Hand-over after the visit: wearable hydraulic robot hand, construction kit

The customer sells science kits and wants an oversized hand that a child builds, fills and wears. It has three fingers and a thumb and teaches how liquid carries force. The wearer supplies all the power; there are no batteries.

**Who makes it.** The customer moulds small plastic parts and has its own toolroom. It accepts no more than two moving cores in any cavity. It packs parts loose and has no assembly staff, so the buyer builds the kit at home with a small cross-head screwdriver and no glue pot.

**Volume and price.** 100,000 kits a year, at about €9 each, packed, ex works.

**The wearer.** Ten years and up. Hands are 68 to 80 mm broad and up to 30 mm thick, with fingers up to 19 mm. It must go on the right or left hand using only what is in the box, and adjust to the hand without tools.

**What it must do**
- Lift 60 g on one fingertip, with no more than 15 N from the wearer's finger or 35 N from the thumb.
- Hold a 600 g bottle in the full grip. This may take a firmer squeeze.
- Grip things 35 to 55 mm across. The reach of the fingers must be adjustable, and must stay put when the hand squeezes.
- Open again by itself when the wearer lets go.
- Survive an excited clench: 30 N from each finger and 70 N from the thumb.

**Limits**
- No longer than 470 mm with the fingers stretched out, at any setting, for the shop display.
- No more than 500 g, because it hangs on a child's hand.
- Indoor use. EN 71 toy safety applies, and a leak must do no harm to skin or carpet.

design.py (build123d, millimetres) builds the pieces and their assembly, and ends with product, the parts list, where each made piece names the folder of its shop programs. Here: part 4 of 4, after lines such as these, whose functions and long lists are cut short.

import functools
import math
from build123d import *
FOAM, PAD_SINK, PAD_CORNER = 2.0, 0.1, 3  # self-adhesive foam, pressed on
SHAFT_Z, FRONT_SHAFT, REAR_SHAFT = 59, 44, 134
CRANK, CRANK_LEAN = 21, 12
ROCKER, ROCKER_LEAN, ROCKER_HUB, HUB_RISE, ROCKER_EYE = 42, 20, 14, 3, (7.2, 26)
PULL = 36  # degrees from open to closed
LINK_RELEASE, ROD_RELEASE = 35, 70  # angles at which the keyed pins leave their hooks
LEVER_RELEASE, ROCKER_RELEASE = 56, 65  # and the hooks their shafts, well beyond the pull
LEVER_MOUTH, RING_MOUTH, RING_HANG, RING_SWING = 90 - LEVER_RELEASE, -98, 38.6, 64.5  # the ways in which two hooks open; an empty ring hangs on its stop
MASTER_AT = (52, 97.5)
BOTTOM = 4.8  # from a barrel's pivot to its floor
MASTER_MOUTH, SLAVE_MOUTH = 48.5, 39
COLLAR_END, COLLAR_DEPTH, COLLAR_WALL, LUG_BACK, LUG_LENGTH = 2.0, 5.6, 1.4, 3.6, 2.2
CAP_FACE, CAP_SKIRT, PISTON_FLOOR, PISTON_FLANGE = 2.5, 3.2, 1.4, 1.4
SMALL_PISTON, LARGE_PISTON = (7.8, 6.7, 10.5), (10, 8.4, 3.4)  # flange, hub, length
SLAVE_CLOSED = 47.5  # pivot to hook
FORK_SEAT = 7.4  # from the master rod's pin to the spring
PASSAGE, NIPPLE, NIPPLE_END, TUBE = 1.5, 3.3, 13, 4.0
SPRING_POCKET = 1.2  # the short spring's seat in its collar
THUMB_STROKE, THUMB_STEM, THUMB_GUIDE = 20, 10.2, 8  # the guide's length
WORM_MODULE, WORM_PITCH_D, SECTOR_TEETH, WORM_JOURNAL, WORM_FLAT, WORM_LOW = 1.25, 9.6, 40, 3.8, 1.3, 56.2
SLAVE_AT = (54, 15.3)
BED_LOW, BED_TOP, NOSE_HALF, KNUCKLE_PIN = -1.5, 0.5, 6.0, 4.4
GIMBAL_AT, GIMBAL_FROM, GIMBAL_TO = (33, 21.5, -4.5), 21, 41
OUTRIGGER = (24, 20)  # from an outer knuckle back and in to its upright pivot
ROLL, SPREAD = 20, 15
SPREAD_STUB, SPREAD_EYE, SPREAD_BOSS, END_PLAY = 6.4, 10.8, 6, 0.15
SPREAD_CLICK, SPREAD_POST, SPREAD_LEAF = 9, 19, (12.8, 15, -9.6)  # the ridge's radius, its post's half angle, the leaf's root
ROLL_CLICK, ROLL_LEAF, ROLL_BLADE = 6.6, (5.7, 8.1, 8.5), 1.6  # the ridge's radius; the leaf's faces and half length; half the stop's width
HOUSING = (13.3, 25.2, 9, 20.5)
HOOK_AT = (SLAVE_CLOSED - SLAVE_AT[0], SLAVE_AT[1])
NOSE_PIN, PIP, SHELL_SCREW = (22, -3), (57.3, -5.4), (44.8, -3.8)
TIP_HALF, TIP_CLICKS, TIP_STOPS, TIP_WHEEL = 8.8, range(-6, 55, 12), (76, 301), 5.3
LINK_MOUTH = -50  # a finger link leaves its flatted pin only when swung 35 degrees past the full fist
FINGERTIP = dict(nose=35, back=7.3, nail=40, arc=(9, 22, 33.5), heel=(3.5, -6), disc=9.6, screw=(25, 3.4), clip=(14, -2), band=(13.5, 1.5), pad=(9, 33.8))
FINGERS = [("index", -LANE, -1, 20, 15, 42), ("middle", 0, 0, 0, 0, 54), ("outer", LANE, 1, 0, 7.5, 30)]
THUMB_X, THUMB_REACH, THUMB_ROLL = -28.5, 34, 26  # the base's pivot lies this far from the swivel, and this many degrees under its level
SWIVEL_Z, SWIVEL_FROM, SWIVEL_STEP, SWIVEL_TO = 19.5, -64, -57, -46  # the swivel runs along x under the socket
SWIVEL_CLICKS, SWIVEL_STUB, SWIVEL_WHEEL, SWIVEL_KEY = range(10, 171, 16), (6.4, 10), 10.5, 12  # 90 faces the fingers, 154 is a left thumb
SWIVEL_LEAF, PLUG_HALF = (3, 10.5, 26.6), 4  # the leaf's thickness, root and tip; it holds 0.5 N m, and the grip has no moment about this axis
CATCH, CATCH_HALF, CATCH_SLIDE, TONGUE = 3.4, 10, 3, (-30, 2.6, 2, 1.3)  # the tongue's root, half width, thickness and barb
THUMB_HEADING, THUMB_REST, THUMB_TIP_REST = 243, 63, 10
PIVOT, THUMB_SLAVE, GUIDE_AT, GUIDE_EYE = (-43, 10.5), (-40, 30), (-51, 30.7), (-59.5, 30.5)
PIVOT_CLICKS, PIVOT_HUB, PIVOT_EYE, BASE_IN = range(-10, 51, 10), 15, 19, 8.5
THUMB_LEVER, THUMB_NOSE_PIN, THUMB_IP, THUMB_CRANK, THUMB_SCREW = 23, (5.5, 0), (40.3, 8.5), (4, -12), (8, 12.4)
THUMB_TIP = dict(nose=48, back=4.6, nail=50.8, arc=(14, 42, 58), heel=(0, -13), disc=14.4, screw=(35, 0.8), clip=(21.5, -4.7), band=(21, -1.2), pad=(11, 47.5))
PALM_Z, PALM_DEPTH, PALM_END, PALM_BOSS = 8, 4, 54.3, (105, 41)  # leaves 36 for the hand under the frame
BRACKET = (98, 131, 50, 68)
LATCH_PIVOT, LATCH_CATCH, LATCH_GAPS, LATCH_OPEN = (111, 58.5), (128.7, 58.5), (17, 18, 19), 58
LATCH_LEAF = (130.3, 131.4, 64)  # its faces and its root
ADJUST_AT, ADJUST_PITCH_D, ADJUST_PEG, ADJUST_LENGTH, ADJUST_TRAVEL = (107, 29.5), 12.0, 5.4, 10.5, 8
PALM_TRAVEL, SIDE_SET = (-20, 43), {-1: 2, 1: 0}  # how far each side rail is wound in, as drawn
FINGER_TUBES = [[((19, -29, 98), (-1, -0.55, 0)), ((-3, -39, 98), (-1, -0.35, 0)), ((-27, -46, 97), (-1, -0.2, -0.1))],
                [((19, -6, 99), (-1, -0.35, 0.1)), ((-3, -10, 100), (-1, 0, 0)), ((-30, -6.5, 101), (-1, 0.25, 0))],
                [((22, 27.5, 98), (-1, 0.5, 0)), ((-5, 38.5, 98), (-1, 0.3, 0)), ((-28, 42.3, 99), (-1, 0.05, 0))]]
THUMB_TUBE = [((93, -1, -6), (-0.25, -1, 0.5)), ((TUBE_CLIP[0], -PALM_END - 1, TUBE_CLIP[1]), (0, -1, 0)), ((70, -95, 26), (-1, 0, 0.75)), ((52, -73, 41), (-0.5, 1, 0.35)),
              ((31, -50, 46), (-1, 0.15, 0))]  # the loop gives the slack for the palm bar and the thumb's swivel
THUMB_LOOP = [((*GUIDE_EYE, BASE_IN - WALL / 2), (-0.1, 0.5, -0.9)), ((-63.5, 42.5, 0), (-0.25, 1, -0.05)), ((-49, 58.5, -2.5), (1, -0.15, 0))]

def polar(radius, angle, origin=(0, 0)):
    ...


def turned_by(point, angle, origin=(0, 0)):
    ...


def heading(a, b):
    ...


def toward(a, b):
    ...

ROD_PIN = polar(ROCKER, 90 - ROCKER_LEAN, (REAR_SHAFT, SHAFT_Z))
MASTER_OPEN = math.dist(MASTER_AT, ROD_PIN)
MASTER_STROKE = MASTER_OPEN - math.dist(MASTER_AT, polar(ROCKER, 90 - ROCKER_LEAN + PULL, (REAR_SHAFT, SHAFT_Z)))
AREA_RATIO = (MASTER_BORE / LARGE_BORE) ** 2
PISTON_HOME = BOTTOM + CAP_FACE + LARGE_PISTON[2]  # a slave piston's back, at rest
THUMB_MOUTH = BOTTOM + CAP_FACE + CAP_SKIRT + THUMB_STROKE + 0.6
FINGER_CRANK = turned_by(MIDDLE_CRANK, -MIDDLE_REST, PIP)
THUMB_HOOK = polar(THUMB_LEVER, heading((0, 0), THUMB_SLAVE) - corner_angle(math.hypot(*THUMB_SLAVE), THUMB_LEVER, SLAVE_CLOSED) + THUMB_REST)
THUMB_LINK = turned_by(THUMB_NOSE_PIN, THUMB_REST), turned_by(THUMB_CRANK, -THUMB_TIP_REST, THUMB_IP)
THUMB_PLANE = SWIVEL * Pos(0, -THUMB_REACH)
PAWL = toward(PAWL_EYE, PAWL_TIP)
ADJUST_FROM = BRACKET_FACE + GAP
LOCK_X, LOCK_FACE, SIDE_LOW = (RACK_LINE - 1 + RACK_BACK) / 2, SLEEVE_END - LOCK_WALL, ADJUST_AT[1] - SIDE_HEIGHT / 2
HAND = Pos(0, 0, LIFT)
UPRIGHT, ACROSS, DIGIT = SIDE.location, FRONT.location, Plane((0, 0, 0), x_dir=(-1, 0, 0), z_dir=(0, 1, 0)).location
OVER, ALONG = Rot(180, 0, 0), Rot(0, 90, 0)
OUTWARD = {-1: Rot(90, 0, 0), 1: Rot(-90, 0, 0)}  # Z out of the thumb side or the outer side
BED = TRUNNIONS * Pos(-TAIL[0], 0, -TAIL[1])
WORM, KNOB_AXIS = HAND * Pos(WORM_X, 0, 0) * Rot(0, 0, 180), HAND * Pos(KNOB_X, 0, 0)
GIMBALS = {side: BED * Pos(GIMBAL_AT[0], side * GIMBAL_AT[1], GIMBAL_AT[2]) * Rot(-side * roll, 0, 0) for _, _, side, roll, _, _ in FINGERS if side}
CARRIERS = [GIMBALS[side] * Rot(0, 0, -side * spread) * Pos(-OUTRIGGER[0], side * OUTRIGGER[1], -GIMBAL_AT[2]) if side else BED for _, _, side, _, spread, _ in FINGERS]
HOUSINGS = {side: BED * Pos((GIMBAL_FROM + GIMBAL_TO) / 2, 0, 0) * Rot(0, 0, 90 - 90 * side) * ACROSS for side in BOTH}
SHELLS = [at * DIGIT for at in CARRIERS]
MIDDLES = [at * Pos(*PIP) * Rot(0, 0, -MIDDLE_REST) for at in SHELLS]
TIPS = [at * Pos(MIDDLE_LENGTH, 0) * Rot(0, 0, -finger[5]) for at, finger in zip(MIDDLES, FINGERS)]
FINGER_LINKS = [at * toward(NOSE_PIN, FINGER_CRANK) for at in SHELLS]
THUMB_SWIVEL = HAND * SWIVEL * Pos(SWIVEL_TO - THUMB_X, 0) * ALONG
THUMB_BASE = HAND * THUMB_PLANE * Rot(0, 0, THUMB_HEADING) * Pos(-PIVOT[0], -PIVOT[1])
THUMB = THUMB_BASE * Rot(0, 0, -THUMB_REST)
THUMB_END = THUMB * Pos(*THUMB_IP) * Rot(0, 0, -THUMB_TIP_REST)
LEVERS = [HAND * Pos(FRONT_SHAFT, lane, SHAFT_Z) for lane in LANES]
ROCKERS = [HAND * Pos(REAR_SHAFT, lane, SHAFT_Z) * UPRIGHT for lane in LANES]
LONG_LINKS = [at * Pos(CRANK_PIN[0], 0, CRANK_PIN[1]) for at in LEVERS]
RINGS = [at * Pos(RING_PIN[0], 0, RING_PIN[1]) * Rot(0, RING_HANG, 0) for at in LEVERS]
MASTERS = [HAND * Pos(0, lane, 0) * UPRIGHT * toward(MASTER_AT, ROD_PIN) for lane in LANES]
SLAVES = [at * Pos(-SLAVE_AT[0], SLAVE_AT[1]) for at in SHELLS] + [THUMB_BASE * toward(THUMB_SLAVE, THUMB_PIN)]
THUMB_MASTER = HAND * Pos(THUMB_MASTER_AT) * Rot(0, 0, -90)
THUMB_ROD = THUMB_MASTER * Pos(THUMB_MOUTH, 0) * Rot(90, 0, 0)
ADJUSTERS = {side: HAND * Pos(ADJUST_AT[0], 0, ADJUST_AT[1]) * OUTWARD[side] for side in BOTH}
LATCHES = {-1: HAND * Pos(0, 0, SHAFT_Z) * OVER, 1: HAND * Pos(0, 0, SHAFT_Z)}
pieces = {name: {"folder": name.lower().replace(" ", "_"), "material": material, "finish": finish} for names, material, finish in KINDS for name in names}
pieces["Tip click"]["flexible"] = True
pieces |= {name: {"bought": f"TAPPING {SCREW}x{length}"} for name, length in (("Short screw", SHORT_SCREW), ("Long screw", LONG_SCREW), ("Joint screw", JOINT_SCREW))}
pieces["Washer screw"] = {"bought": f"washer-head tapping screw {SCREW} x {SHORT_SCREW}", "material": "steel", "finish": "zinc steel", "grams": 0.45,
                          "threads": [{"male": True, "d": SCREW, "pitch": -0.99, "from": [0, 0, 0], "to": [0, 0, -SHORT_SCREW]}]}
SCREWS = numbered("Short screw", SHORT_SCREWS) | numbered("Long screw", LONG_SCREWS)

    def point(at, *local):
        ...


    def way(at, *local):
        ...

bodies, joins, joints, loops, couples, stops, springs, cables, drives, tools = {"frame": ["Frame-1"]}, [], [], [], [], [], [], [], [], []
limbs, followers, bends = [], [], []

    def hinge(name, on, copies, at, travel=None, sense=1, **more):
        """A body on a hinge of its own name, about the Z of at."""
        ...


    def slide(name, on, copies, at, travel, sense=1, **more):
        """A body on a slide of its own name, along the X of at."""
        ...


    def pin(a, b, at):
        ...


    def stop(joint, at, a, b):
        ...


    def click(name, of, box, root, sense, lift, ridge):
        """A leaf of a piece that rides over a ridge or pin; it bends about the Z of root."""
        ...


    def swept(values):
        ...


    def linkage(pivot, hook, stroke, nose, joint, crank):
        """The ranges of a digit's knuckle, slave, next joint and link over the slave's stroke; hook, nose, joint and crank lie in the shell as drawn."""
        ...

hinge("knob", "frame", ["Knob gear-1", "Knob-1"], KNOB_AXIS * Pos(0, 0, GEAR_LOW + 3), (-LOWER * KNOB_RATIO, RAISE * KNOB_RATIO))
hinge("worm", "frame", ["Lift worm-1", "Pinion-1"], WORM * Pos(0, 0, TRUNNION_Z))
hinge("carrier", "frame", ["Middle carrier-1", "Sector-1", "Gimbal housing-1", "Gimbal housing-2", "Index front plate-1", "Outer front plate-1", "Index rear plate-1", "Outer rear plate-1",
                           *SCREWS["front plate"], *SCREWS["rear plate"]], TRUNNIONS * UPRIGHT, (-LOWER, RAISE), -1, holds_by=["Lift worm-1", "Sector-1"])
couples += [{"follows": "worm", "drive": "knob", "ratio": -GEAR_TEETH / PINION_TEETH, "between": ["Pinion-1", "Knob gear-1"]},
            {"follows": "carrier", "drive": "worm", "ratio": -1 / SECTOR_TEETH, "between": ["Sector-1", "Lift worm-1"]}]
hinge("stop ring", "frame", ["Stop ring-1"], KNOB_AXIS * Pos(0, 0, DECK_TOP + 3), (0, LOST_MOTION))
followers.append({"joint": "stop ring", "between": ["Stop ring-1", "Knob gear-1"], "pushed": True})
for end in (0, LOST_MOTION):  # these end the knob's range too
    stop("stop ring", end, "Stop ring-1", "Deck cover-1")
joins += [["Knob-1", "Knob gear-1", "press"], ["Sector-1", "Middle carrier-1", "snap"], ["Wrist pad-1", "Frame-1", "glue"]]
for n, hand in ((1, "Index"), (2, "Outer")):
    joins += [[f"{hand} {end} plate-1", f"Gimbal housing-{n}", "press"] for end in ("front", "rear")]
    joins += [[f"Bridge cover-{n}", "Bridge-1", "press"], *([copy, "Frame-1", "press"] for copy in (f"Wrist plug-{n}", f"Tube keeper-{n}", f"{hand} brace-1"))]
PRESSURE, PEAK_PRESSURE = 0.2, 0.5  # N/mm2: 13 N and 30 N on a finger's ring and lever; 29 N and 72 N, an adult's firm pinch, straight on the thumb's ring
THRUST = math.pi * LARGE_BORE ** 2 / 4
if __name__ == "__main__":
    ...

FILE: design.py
    def slave(digit, n, base, host, shell, swing, stroke, ratio):
        at = SLAVES[n - 1]
        hinge(f"{digit} slave barrel", base, [f"Slave barrel-{n}", f"Large collar-{n}", f"Short spring-{n}"], at, swing)
        slide(f"{digit} slave", f"{digit} slave barrel", [f"Slave rod-{n}", f"Large piston-{n}", f"Large cap-{n}"], at * Pos(PISTON_HOME, 0), (0, stroke))
        pin(f"{digit} slave", shell, at * Pos(SLAVE_CLOSED, 0))
        joins.extend([[f"Slave barrel-{n}", host, "snap"], [f"Large collar-{n}", f"Slave barrel-{n}", "snap"], [f"Large piston-{n}", f"Slave rod-{n}", "snap"], [f"Large cap-{n}", f"Large piston-{n}", "snap"]])
        springs.append({"copy": f"Short spring-{n}", "from": [f"{digit} slave", point(at, PISTON_HOME, 0, 0)], "to": [f"{digit} slave barrel", point(at, SLAVE_MOUTH + SPRING_POCKET, 0, 0)]})
        couples.append({"follows": f"{digit} slave", "drive": f"{digit} master", "ratio": round(ratio, 4), "cable": True})
        drives.append({"joint": f"{digit} slave", "by": [f"Slave barrel-{n}", f"Large piston-{n}"], "rated": round(PRESSURE * THRUST), "peak": round(PEAK_PRESSURE * THRUST), "speed": 25})
        stop(f"{digit} slave", 0, f"Large cap-{n}", f"Slave barrel-{n}")

    KNUCKLE, SLAVE_SWING, CURL, LINK_SWING = linkage((-SLAVE_AT[0], SLAVE_AT[1]), HOOK_AT, MASTER_STROKE * AREA_RATIO, NOSE_PIN, PIP, FINGER_CRANK)
    MASTER_SWING = swept([heading(MASTER_AT, polar(ROCKER, 90 - ROCKER_LEAN + k, (REAR_SHAFT, SHAFT_Z))) - heading(MASTER_AT, ROD_PIN) for k in range(PULL + 1)])
    for k, (finger, lane, side, roll, spread, bend) in enumerate(FINGERS):
        n, host, ring = k + 1, f"{finger.title()} carrier-1", ("Index ring-1", "Middle ring-1", "Index ring-2")[k]
        base = f"{finger} spread" if side else "carrier"
        if side:
            g = (side + 3) // 2
            hinge(f"{finger} roll", "carrier", [f"Gimbal-{g}", f"Washer screw-{g + 1}"], GIMBALS[side] * ALONG, (-roll, ROLL - roll), -side, holds_by=[f"Gimbal-{g}", f"Gimbal housing-{g}"])
            hinge(base, f"{finger} roll", [host], GIMBALS[side] * Pos(0, 0, 5), (-spread, SPREAD - spread), -side, holds_by=[host, f"Gimbal-{g}"])
            click(f"{finger} roll click", f"Gimbal housing-{g}", [[HOUSING[0] - 1, -8, -9], [GIMBAL_AT[1] - 5, HOUSING[2] - 0.2, 9]],
                  HOUSINGS[side] * Pos(GIMBAL_AT[1] - sum(ROLL_LEAF[:2]) / 2, HOUSING[2] - 0.2), -1, 2.9, f"Gimbal-{g}")
            (x0, x1, root), tip = SPREAD_LEAF, -OUTRIGGER[1] - 4
            y0, y1 = sorted((side * tip, side * (root - 0.2)))
            click(f"{finger} spread click", host, [[x0 - 1, y0, BED_LOW - 1], [x1 + 1, y1, SPREAD_BOSS + 1]], CARRIERS[k] * Pos((x0 + x1) / 2, side * (root - 0.2), 2), -side, 3.4, f"Gimbal-{g}")
        hinge(f"{finger} knuckle", base, [f"Shell left-{n}", f"Shell right-{n}", SCREWS["shell"][k]], SHELLS[k], KNUCKLE, -1)
        hinge(f"{finger} middle joint", f"{finger} knuckle", [f"Middle left-{n}", f"Middle right-{n}", f"Joint screw-{n}"], MIDDLES[k], CURL, -1)
        hinge(f"{finger} tip", f"{finger} middle joint", [f"Tip left-{n}", f"Tip right-{n}", f"Tip click-{n}", f"Tip pad-{n}", f"Tip band-{n}", f"Pad clip-{2 * n - 1}", f"Pad clip-{2 * n}", SCREWS["tip"][k]],
              TIPS[k], (TIP_CLICKS[0] - bend, TIP_CLICKS[-1] - bend), -1, holds_by=[f"Tip click-{n}", f"Middle left-{n}"])
        bends += [[f"Tip click-{n}", f"Middle {half}-{n}"] for half in ("left", "right")]
        hinge(f"{finger} link", base, [f"Finger link-{n}"], FINGER_LINKS[k], LINK_SWING)
        pin(f"{finger} link", f"{finger} middle joint", SHELLS[k] * Pos(*FINGER_CRANK))
        slave(finger, n, base, host, f"{finger} knuckle", SLAVE_SWING, MASTER_STROKE * AREA_RATIO, AREA_RATIO)
        tools.append({"on": f"Tip pad-{n}", "at": point(TIPS[k], *polar(FINGERTIP["arc"][2] + FOAM, -60, FINGERTIP["arc"][:2]), 0), "payload_kg": 0.06})
        joins += [[f"Tip pad-{n}", f"Tip left-{n}", "glue"], [f"Tip band-{n}", f"Tip left-{n}", "glue"],
                  [f"Pad clip-{2 * n - 1}", f"Tip right-{n}", "press"], [f"Pad clip-{2 * n}", f"Tip left-{n}", "press"]]

        hinge(f"{finger} lever", "frame", [f"Ring lever-{n}"], LEVERS[k] * UPRIGHT, (0, PULL))
        hinge(f"{finger} ring", f"{finger} lever", [ring], RINGS[k] * UPRIGHT, (0, RING_SWING), holds_by="hand")
        stop(f"{finger} ring", 0, ring, f"Ring lever-{n}")
        hinge(f"{finger} rocker", "frame", [f"Rocker-{n}"], ROCKERS[k], (0, PULL))
        hinge(f"{finger} long link", f"{finger} rocker", [f"Long link-{n}"], LONG_LINKS[k] * Pos(REAR_SHAFT - FRONT_SHAFT, 0, 0) * UPRIGHT, (-PULL, 0))
        hinge(f"{finger} master barrel", "frame", [f"Master barrel-{n}", f"Master collar-{n}"], MASTERS[k], MASTER_SWING)
        slide(f"{finger} master", f"{finger} master barrel", [f"Master rod-{n}", f"Small piston-{n}", f"Small cap-{n}", f"Long spring-{n}"], MASTERS[k] * Pos(MASTER_MOUTH, 0), (0, MASTER_STROKE), -1)
        pin(f"{finger} long link", f"{finger} lever", LONG_LINKS[k] * UPRIGHT)
        pin(f"{finger} master", f"{finger} rocker", MASTERS[k] * Pos(MASTER_OPEN, 0))
        stop(f"{finger} master", 0, f"Small piston-{n}", f"Master collar-{n}")
        stop(f"{finger} master", MASTER_STROKE, f"Master rod-{n}", f"Master collar-{n}")
        springs.append({"copy": f"Long spring-{n}", "from": [f"{finger} master", point(MASTERS[k], MASTER_OPEN - FORK_SEAT, 0, 0)], "to": [f"{finger} master barrel", point(MASTERS[k], MASTER_MOUTH + COLLAR_END, 0, 0)]})
        joins += [[a, b, "snap"] for a, b in ((ring, f"Ring lever-{n}"), (f"Long link-{n}", f"Rocker-{n}"), (f"Master barrel-{n}", "Bridge-1"),
                                             (f"Master collar-{n}", f"Master barrel-{n}"), (f"Small piston-{n}", f"Master rod-{n}"), (f"Small cap-{n}", f"Small piston-{n}"))]

    # Thumb

    knuckle, swing, curl, link = linkage(turned_by(THUMB_SLAVE, THUMB_REST), THUMB_HOOK, THUMB_STROKE, THUMB_LINK[0], THUMB_IP, THUMB_LINK[1])
    hinge("thumb swivel", "frame", ["Thumb plug-1", "Washer screw-4"], THUMB_SWIVEL, [SWIVEL_CLICKS[k] - THUMB_ROLL for k in (0, -1)], after={"knob": 450}, holds_by=["Thumb plug-1", "Thumb catch-1"])
    hinge("thumb spread", "thumb swivel", ["Thumb base lower-1", "Thumb base upper-1", "Thumb click-1", "Tube guide-1", *SCREWS["thumb base"]], HAND * THUMB_PLANE, (PIVOT_CLICKS[0], PIVOT_CLICKS[-1]),
          after={"knob": 230}, holds_by=["Thumb click-1", "Thumb plug-1"])
    face, (thick, root, tip) = SWIVEL_TO - THUMB_X, SWIVEL_LEAF
    click("thumb swivel click", "Thumb plug-1", [[face - 1, root + 0.7, -5], [face + thick + 0.6, tip + 0.3, 5]], HAND * THUMB_PLANE * Pos(face + thick / 2, root + 0.7), -1, 3, "Thumb catch-1")
    click("thumb spread click", "Thumb click-1", [[4.2, -3.5, -8], [18, 2, 8]], THUMB_BASE * PAWL * Pos(4.2, 0), 1, 3.8, "Thumb plug-1")
    for k in (0, -1):
        stop("thumb swivel", SWIVEL_CLICKS[k] - THUMB_ROLL, "Thumb plug-1", "Thumb catch-1")
        stop("thumb spread", PIVOT_CLICKS[k], "Thumb base upper-1", "Thumb plug-1")
    hinge("thumb knuckle", "thumb spread", ["Thumb shell lower-1", "Thumb shell upper-1", *SCREWS["thumb shell"]], THUMB, knuckle, -1)
    hinge("thumb tip", "thumb knuckle", ["Thumb tip lower-1", "Thumb tip upper-1", "Thumb pad-1", "Thumb band-1", "Pad clip-7", "Pad clip-8", *SCREWS["thumb tip"]], THUMB_END, curl, -1)
    hinge("thumb link", "thumb spread", ["Thumb link-1"], THUMB_BASE * Pos(*THUMB_NOSE_PIN), link)
    pin("thumb link", "thumb tip", THUMB_END * Pos(*THUMB_CRANK))
    slave("thumb", 4, "thumb spread", "Thumb base upper-1", "thumb knuckle", swing, THUMB_STROKE, 1)
    tools.append({"on": "Thumb pad-1", "at": point(THUMB_END, *polar(THUMB_TIP["arc"][2] + FOAM, -65, THUMB_TIP["arc"][:2]), 0), "payload_kg": 0.06})
    joins += [["Thumb catch-1", "Frame-1", "snap"], ["Tube guide-1", "Thumb base upper-1", "press"], ["Thumb pad-1", "Thumb tip lower-1", "glue"], ["Thumb band-1", "Thumb tip lower-1", "glue"],
              ["Pad clip-7", "Thumb tip upper-1", "press"], ["Pad clip-8", "Thumb tip lower-1", "press"]]

    # Palm bar

    PALM_BAR = ["Palm rest-1", "Palm base-1", "Thumb side bracket-1", "Outer bracket-1", "Thumb side cover-1", "Outer side cover-1", "Thumb barrel-1", "Thumb collar-1",
                *SCREWS["palm base"], *SCREWS["bracket"], *SCREWS["side cover"], *SCREWS["thumb master"]]
    slide("palm bar", "frame", PALM_BAR, HAND * Pos(BRACKET[0], 0, SHAFT_Z), PALM_TRAVEL, after={"thumb side latch": LATCH_OPEN, "outer latch": LATCH_OPEN}, comes_out=True, holds_by=["Latch-1", "Frame-1"])
    slide("thumb master", "palm bar", ["Thumb rod-1", "Large cap-5"], THUMB_ROD, (0, THUMB_STROKE), -1, after={"thumb spread": 40})
    stop("palm bar", PALM_TRAVEL[0], "Outer bracket-1", "Frame-1")
    stop("thumb master", 0, "Large cap-5", "Thumb collar-1")
    stop("thumb master", THUMB_STROKE, "Thumb rod-1", "Thumb collar-1")
    joins += [["Thumb collar-1", "Thumb barrel-1", "snap"], ["Large cap-5", "Thumb rod-1", "snap"]]
    for n, side, name, size in ((1, -1, "thumb side", "Short"), (2, 1, "outer", "Long")):
        host, travel = f"{name.capitalize()} bracket-1", (-SIDE_SET[side], ADJUST_TRAVEL - SIDE_SET[side])
        hinge(f"{name} latch", "palm bar", [f"Latch-{n}"], LATCHES[side] * Pos(*LATCH_PIVOT), (0, LATCH_OPEN), holds_by=[f"Latch-{n}", host])
        near, far, root = LATCH_LEAF
        click(f"{name} latch click", f"Latch-{n}", [[near - 0.7, 55, -2], [far + 0.4, root - 0.4, 2]], LATCHES[side] * Pos((near + far) / 2, root - 0.4), 1, 4.2, host)
        hinge(f"{name} adjuster", "palm bar", [f"Adjusting worm-{n}"], ADJUSTERS[side] * Pos(0, 0, ADJUST_FROM + ADJUST_LENGTH / 2), [v * 360 / math.pi for v in travel])
        slide(f"{name} rail", "palm bar", [f"Rack-{n}", f"{size} side rail-1", f"{size} pad-1"], HAND * Pos(LOCK_X, side * PALM_END, ADJUST_AT[1]) * Rot(0, 0, 90), travel, -side,
              holds_by=[f"Adjusting worm-{n}", f"Rack-{n}"])
        couples.append({"follows": f"{name} rail", "drive": f"{name} adjuster", "ratio": math.pi / 360, "between": [f"Rack-{n}", f"Adjusting worm-{n}"]})
        for end in travel:
            stop(f"{name} rail", end, f"Rack-{n}", host)
        joins += [[f"Latch-{n}", host, "snap"], [f"Rack-{n}", host, "snap"], [f"{size} side rail-1", f"Rack-{n}", "snap"], [f"{size} pad-1", f"{size} side rail-1", "glue"]]

    # Tubes. There is no electric supply: the wearer's fingers and thumb are the only source of power.
    # Four closed circuits of tap water, each at 2 bar in use and 5 bar at most:
    #   index, middle and outer master (bore 10) -> a tube cut to 130 mm, over the knob -> that finger's slave (bore 13.5)
    #   thumb master under the palm (bore 13.5) -> 320 mm of tube through clip, keeper and guide -> the thumb's slave (bore 13.5)
    # The tube is soft PVC, 4 outside and 2.8 inside, pushed over the nipples' barbs

    def run(body, at, spot, course):
        return [body, point(at, *spot), way(at, *Vector(course).normalized())]

    flows, loads = [], [{"in": f"{kind} barrel-1", "bar": 10 * PEAK_PRESSURE} for kind in ("Master", "Slave", "Thumb")]

    def circuit(digit, n, master, barrel, outlet, cap_at, between):
        at, out = SLAVES[n - 1], polar(1, outlet)
        for ends in ((point(master, BOTTOM + 2, 0, 0), point(master, *polar(NIPPLE_END - 1, outlet), 0)), (point(at, 0, NIPPLE_END - 1, 0), point(at, BOTTOM - 1, 0, 0))):
            flows.append({"of": "water", "bar": 10 * PEAK_PRESSURE, "in": ends[0], "out": ends[1], "bore": PASSAGE - 0.3})
        tube = [run(barrel, master, (*polar(NIPPLE_END, outlet), 0), (*out, 0)), *between, run(f"{digit} slave barrel", at, (0, NIPPLE_END, 0), (0, -1, 0))]
        cables.append({"d": TUBE, "finish": "#1b8fd6 plastic", "through": tube})
        cables.append({"d": 0.6, "finish": "#1d9be0 clear plastic", "through": [
            run(f"{digit} master", master, (cap_at, 0, 0), (-1, 0, 0)), run(barrel, master, (1, 0, 0), (-1, 0, 0)), run(barrel, master, (*polar(1, outlet), 0), (*out, 0)), *tube,
            run(f"{digit} slave barrel", at, (0, 1, 0), (0, -1, 0)), run(f"{digit} slave barrel", at, (1, 0, 0), (1, 0, 0)), run(f"{digit} slave", at, (BOTTOM, 0, 0), (1, 0, 0))]})

    for k, (finger, *_) in enumerate(FINGERS):
        over = [run("frame", HAND, *spot) for spot in FINGER_TUBES[k]]
        circuit(finger, k + 1, MASTERS[k], f"{finger} master barrel", 180, MASTER_MOUTH - SMALL_PISTON[2] - CAP_FACE, over)
    loop = [run("palm bar" if k < 2 else "frame", HAND, *spot) for k, spot in enumerate(THUMB_TUBE)] + [run("thumb spread", THUMB_BASE, *spot) for spot in THUMB_LOOP]
    circuit("thumb", 4, THUMB_MASTER, "palm bar", -90, THUMB_MOUTH - CAP_SKIRT - CAP_FACE, loop)

    # Order of assembly

    def put(copies, axes=None, *moves, **more):
        """One step; the moves lead from the copies' place outward, in the given axes."""
        step = {"put": [copies] if isinstance(copies, str) else copies, **more}
        if len(moves) > 1:
            return step | {"path": [way(axes, *move) for move in moves]}
        return step | ({"from": way(axes, *Vector(moves[0]).normalized()), "travel": round(Vector(moves[0]).length, 1)} if moves else {})

    def group(name, *steps):
        return {"group": name, "steps": list(steps)}

    def turn(at, angle):
        return {"at": point(at), "axis": way(at, 0, 0, 1), "angle": angle}

    UP, DOWN, BACK = (0, 0, 30), (0, 0, -30), (30, 0, 0)

    def cylinder(name, at, *copies):
        """All goes over the rod's end; the cap and the bore get a drop of the kit's silicone oil, and the barrel goes on last."""
        return group(name, put(copies[0]), *(put(copy, at, (-75, 0, 0)) for copy in copies[1:]))

    def slave_cylinder(n):
        return cylinder(f"slave {n}", SLAVES[n - 1], *(f"{kind}-{n}" for kind in ("Slave rod", "Large collar", "Short spring", "Large piston", "Large cap", "Slave barrel")))

    def padded(at, pad, band, n):
        return [put(pad, at, (4, -12, 0)), put(band, at, BACK), put(f"Pad clip-{2 * n - 1}", at, UP), put(f"Pad clip-{2 * n}", at, DOWN)]

    def finger_group(k):
        n, at = k + 1, SHELLS[k]
        halves = lambda kind, screw: [put(f"{kind} left-{n}", at, DOWN), put(f"{kind} right-{n}", at, UP), put(screw, at, UP)]
        gimbal = [] if k == 1 else [put(f"Gimbal-{k // 2 + 1}", CARRIERS[k], DOWN), put(f"Washer screw-{k // 2 + 2}", CARRIERS[k], UP)]
        return group(f"{FINGERS[k][0]} finger", put(f"{FINGERS[k][0].title()} carrier-1"), *gimbal, put(f"Finger link-{n}", at, (15, 0, 0), turn=turn(FINGER_LINKS[k], -180 - LINK_MOUTH - heading(NOSE_PIN, FINGER_CRANK))),
                     put(f"@slave {n}", at, (0, 30, 0)),
                     *halves("Shell", SCREWS["shell"][k]), *halves("Middle", f"Joint screw-{n}"), put(f"Tip left-{n}", at, DOWN), put(f"Tip click-{n}", at, UP),
                     put(f"Tip right-{n}", at, UP), put(SCREWS["tip"][k], at, UP), *padded(TIPS[k], f"Tip pad-{n}", f"Tip band-{n}", n))

    order = [slave_cylinder(n) for n in (1, 2, 3, 4)] + [finger_group(k) for k in range(3)]
    order += [cylinder(f"master {n}", MASTERS[n - 1], *(f"{kind}-{n}" for kind in ("Master rod", "Long spring", "Master collar", "Small piston", "Small cap", "Master barrel"))) for n in (1, 2, 3)]
    order += [cylinder("thumb master", THUMB_MASTER, "Thumb rod-1", "Thumb collar-1", "Large cap-5", "Thumb barrel-1")]

    bank = [put("@middle finger"), put("Sector-1", BED, BACK)]
    for n, side, hand in ((1, -1, "Index"), (2, 1, "Outer")):
        bank += [put(f"Gimbal housing-{n}", BED, (40, 0, 0)), put(f"{hand} front plate-1", BED, (-3.2, 0, 0), (0, 30 * side, 0)), put(SCREWS["front plate"][n - 1], BED, (-30, 0, 0)),
                 put(f"@{hand.lower()} finger", BED, (3.2, 0, 0), (0, 60 * side, 0)), put(f"{hand} rear plate-1", BED, (3.2, 0, 0), (0, 0, 40)), put(SCREWS["rear plate"][n - 1], BED, BACK)]
    order += [group("fingers", *bank)]

    order += [group("upper thumb base", put("Thumb base upper-1"), put("Tube guide-1", THUMB, DOWN)),
              group("thumb", put("Thumb plug-1"), put("Thumb catch-1", THUMB_SWIVEL, DOWN), put("Washer screw-4", THUMB_SWIVEL, DOWN), put("Thumb base lower-1", THUMB, DOWN), put("Thumb click-1", THUMB, UP), put("@slave 4", THUMB, UP),
                    put("Thumb link-1", THUMB * toward(*THUMB_LINK), (0, 15, 0)), put("@upper thumb base", THUMB, UP), put(SCREWS["thumb base"], THUMB, UP),
                    put("Thumb shell lower-1", THUMB, DOWN), put("Thumb shell upper-1", THUMB, UP), put(SCREWS["thumb shell"], THUMB, DOWN),
                    put("Thumb tip lower-1", THUMB, DOWN), put("Thumb tip upper-1", THUMB, UP), put(SCREWS["thumb tip"], THUMB, DOWN), *padded(THUMB_END, "Thumb pad-1", "Thumb band-1", 4))]

    palm = [put("Palm rest-1"), put("Palm base-1", HAND, DOWN), put(SCREWS["palm base"], HAND, DOWN), put("@thumb master", HAND, DOWN), put(SCREWS["thumb master"], HAND, DOWN)]

    for n, side, name, size in ((1, -1, "Thumb side", "Short"), (2, 1, "Outer", "Long")):
        out, cover = ADJUSTERS[side], "Thumb side cover-1" if side < 0 else "Outer side cover-1"
        lock = HAND * Pos(LOCK_X, 0, ADJUST_AT[1]) * OUTWARD[side]
        order += [group(f"{size.lower()} rail", put(f"Rack-{n}"), put(f"{size} side rail-1", out, DOWN, turn=turn(lock, 90)), put(f"{size} pad-1", out, DOWN))]
        palm += [put(f"{name} bracket-1", out, UP), put(SCREWS["bracket"][2 * n - 2:2 * n], out, UP),
                 put(f"@{size.lower()} rail", HAND, (0, side * (SIDE_SET[side] - 20.5), 0), (0, 0, 10), (0, -6 * side, 0), (0, 0, 40)),
                 put(f"Adjusting worm-{n}", out, UP, lead=round(math.pi, 4), at=point(out)), put(cover, out, UP), put(SCREWS["side cover"][n - 1], out, UP)]
    order += [group("palm bar", *palm), put("Frame-1"), put("Wrist pad-1", HAND, DOWN)]

    for k, ring in enumerate(("Index ring-1", "Middle ring-1", "Index ring-2")):
        n = k + 1
        order += [put(f"Ring lever-{n}", HAND, (0, 0, -70), turn=turn(LEVERS[k] * UPRIGHT, LEVER_RELEASE)),
                  put(ring, UPRIGHT, (*polar(20, RING_MOUTH), 0), turn=turn(RINGS[k] * UPRIGHT, RING_HANG + RING_MOUTH + 90)),
                  put(f"Rocker-{n}", UPRIGHT, (*polar(30, 90 - ROCKER_LEAN + ROCKER_RELEASE), 0), turn=turn(ROCKERS[k], ROCKER_RELEASE)),
                  put(f"Long link-{n}", UPRIGHT, (*polar(30, 90 - CRANK_LEAN), 0), turn=turn(LONG_LINKS[k] * UPRIGHT, LINK_RELEASE))]
    order += [put("@fingers", HAND, (0, 0, 60)), put("Lift worm-1", HAND, (0, 0, 35), lead=-round(math.pi * WORM_MODULE, 4), at=point(WORM)), put("Deck cover-1", HAND, UP), put(SCREWS["deck"], HAND, UP),
              put(SCREWS["prongs"], HAND, DOWN), put("Pinion-1", HAND, UP), put("Stop ring-1", HAND, UP), put("Knob gear-1", HAND, UP), put("Washer screw-1", HAND, UP), put("Knob-1", HAND, UP),
              put("Bridge-1", HAND, UP), put(SCREWS["bridge"], HAND, UP), put(["Bridge cover-1", "Bridge cover-2", "Wrist plug-1", "Wrist plug-2", "Index brace-1", "Outer brace-1"], HAND, UP),
              put("Tube keeper-1", OUTWARD[-1], UP), put("Tube keeper-2", OUTWARD[1], UP)]
    order += [put(f"@master {k + 1}", UPRIGHT, (*polar(30, 90 - ROCKER_LEAN), 0), turn=turn(at * Pos(MASTER_OPEN, 0), -ROD_RELEASE)) for k, at in enumerate(MASTERS)]
    order += [put("@palm bar", HAND, (95, 0, 0)), *(put(f"Latch-{n}", at, (*polar(30, 95), 0), turn=turn(at * Pos(*LATCH_PIVOT), 10)) for n, at in enumerate(LATCHES.values(), 1)),
              put("@thumb", HAND, (-CATCH_SLIDE, 0, 0), DOWN)]


    def pulled(share, *digits):
        return {f"{digit} master": round(share * (THUMB_STROKE if digit == "thumb" else MASTER_STROKE), 1) for digit in digits}

    DIGITS = ("outer", "middle", "index", "thumb")
    WIDE = {"knob": 450, "thumb spread": 40, "outer roll": ROLL, "outer spread": SPREAD / 2}
    show = [{"move": WIDE, "seconds": 1}]
    show += [{"move": pulled(0, *DIGITS[:k]) | pulled(0.8, digit), "seconds": 0.6} for k, digit in enumerate(DIGITS)]
    show += [{"move": pulled(0, *DIGITS) | {"thumb swivel": 90 - THUMB_ROLL, "knob": 0}, "seconds": 1}, {"move": pulled(0.5, *DIGITS), "seconds": 0.8},
             {"move": pulled(0, *DIGITS), "seconds": 0.6}, {"move": dict.fromkeys([*WIDE, "thumb swivel"], 0), "seconds": 0.9}]

    product = {"name": "Hydraulic cyborg hand", "yearly": 100000, "pieces": pieces, "bodies": bodies, "joins": joins, "joints": joints, "loops": loops, "couples": couples, "stops": stops,
               "limbs": limbs, "followers": followers, "bends": bends, "springs": springs, "cables": cables, "order": order, "show": show, "drives": drives, "tools": tools, "stands": False, "mounted": ["Frame-1"],
               "spec": {"grams": 450, "flows": flows, "loads": loads}}
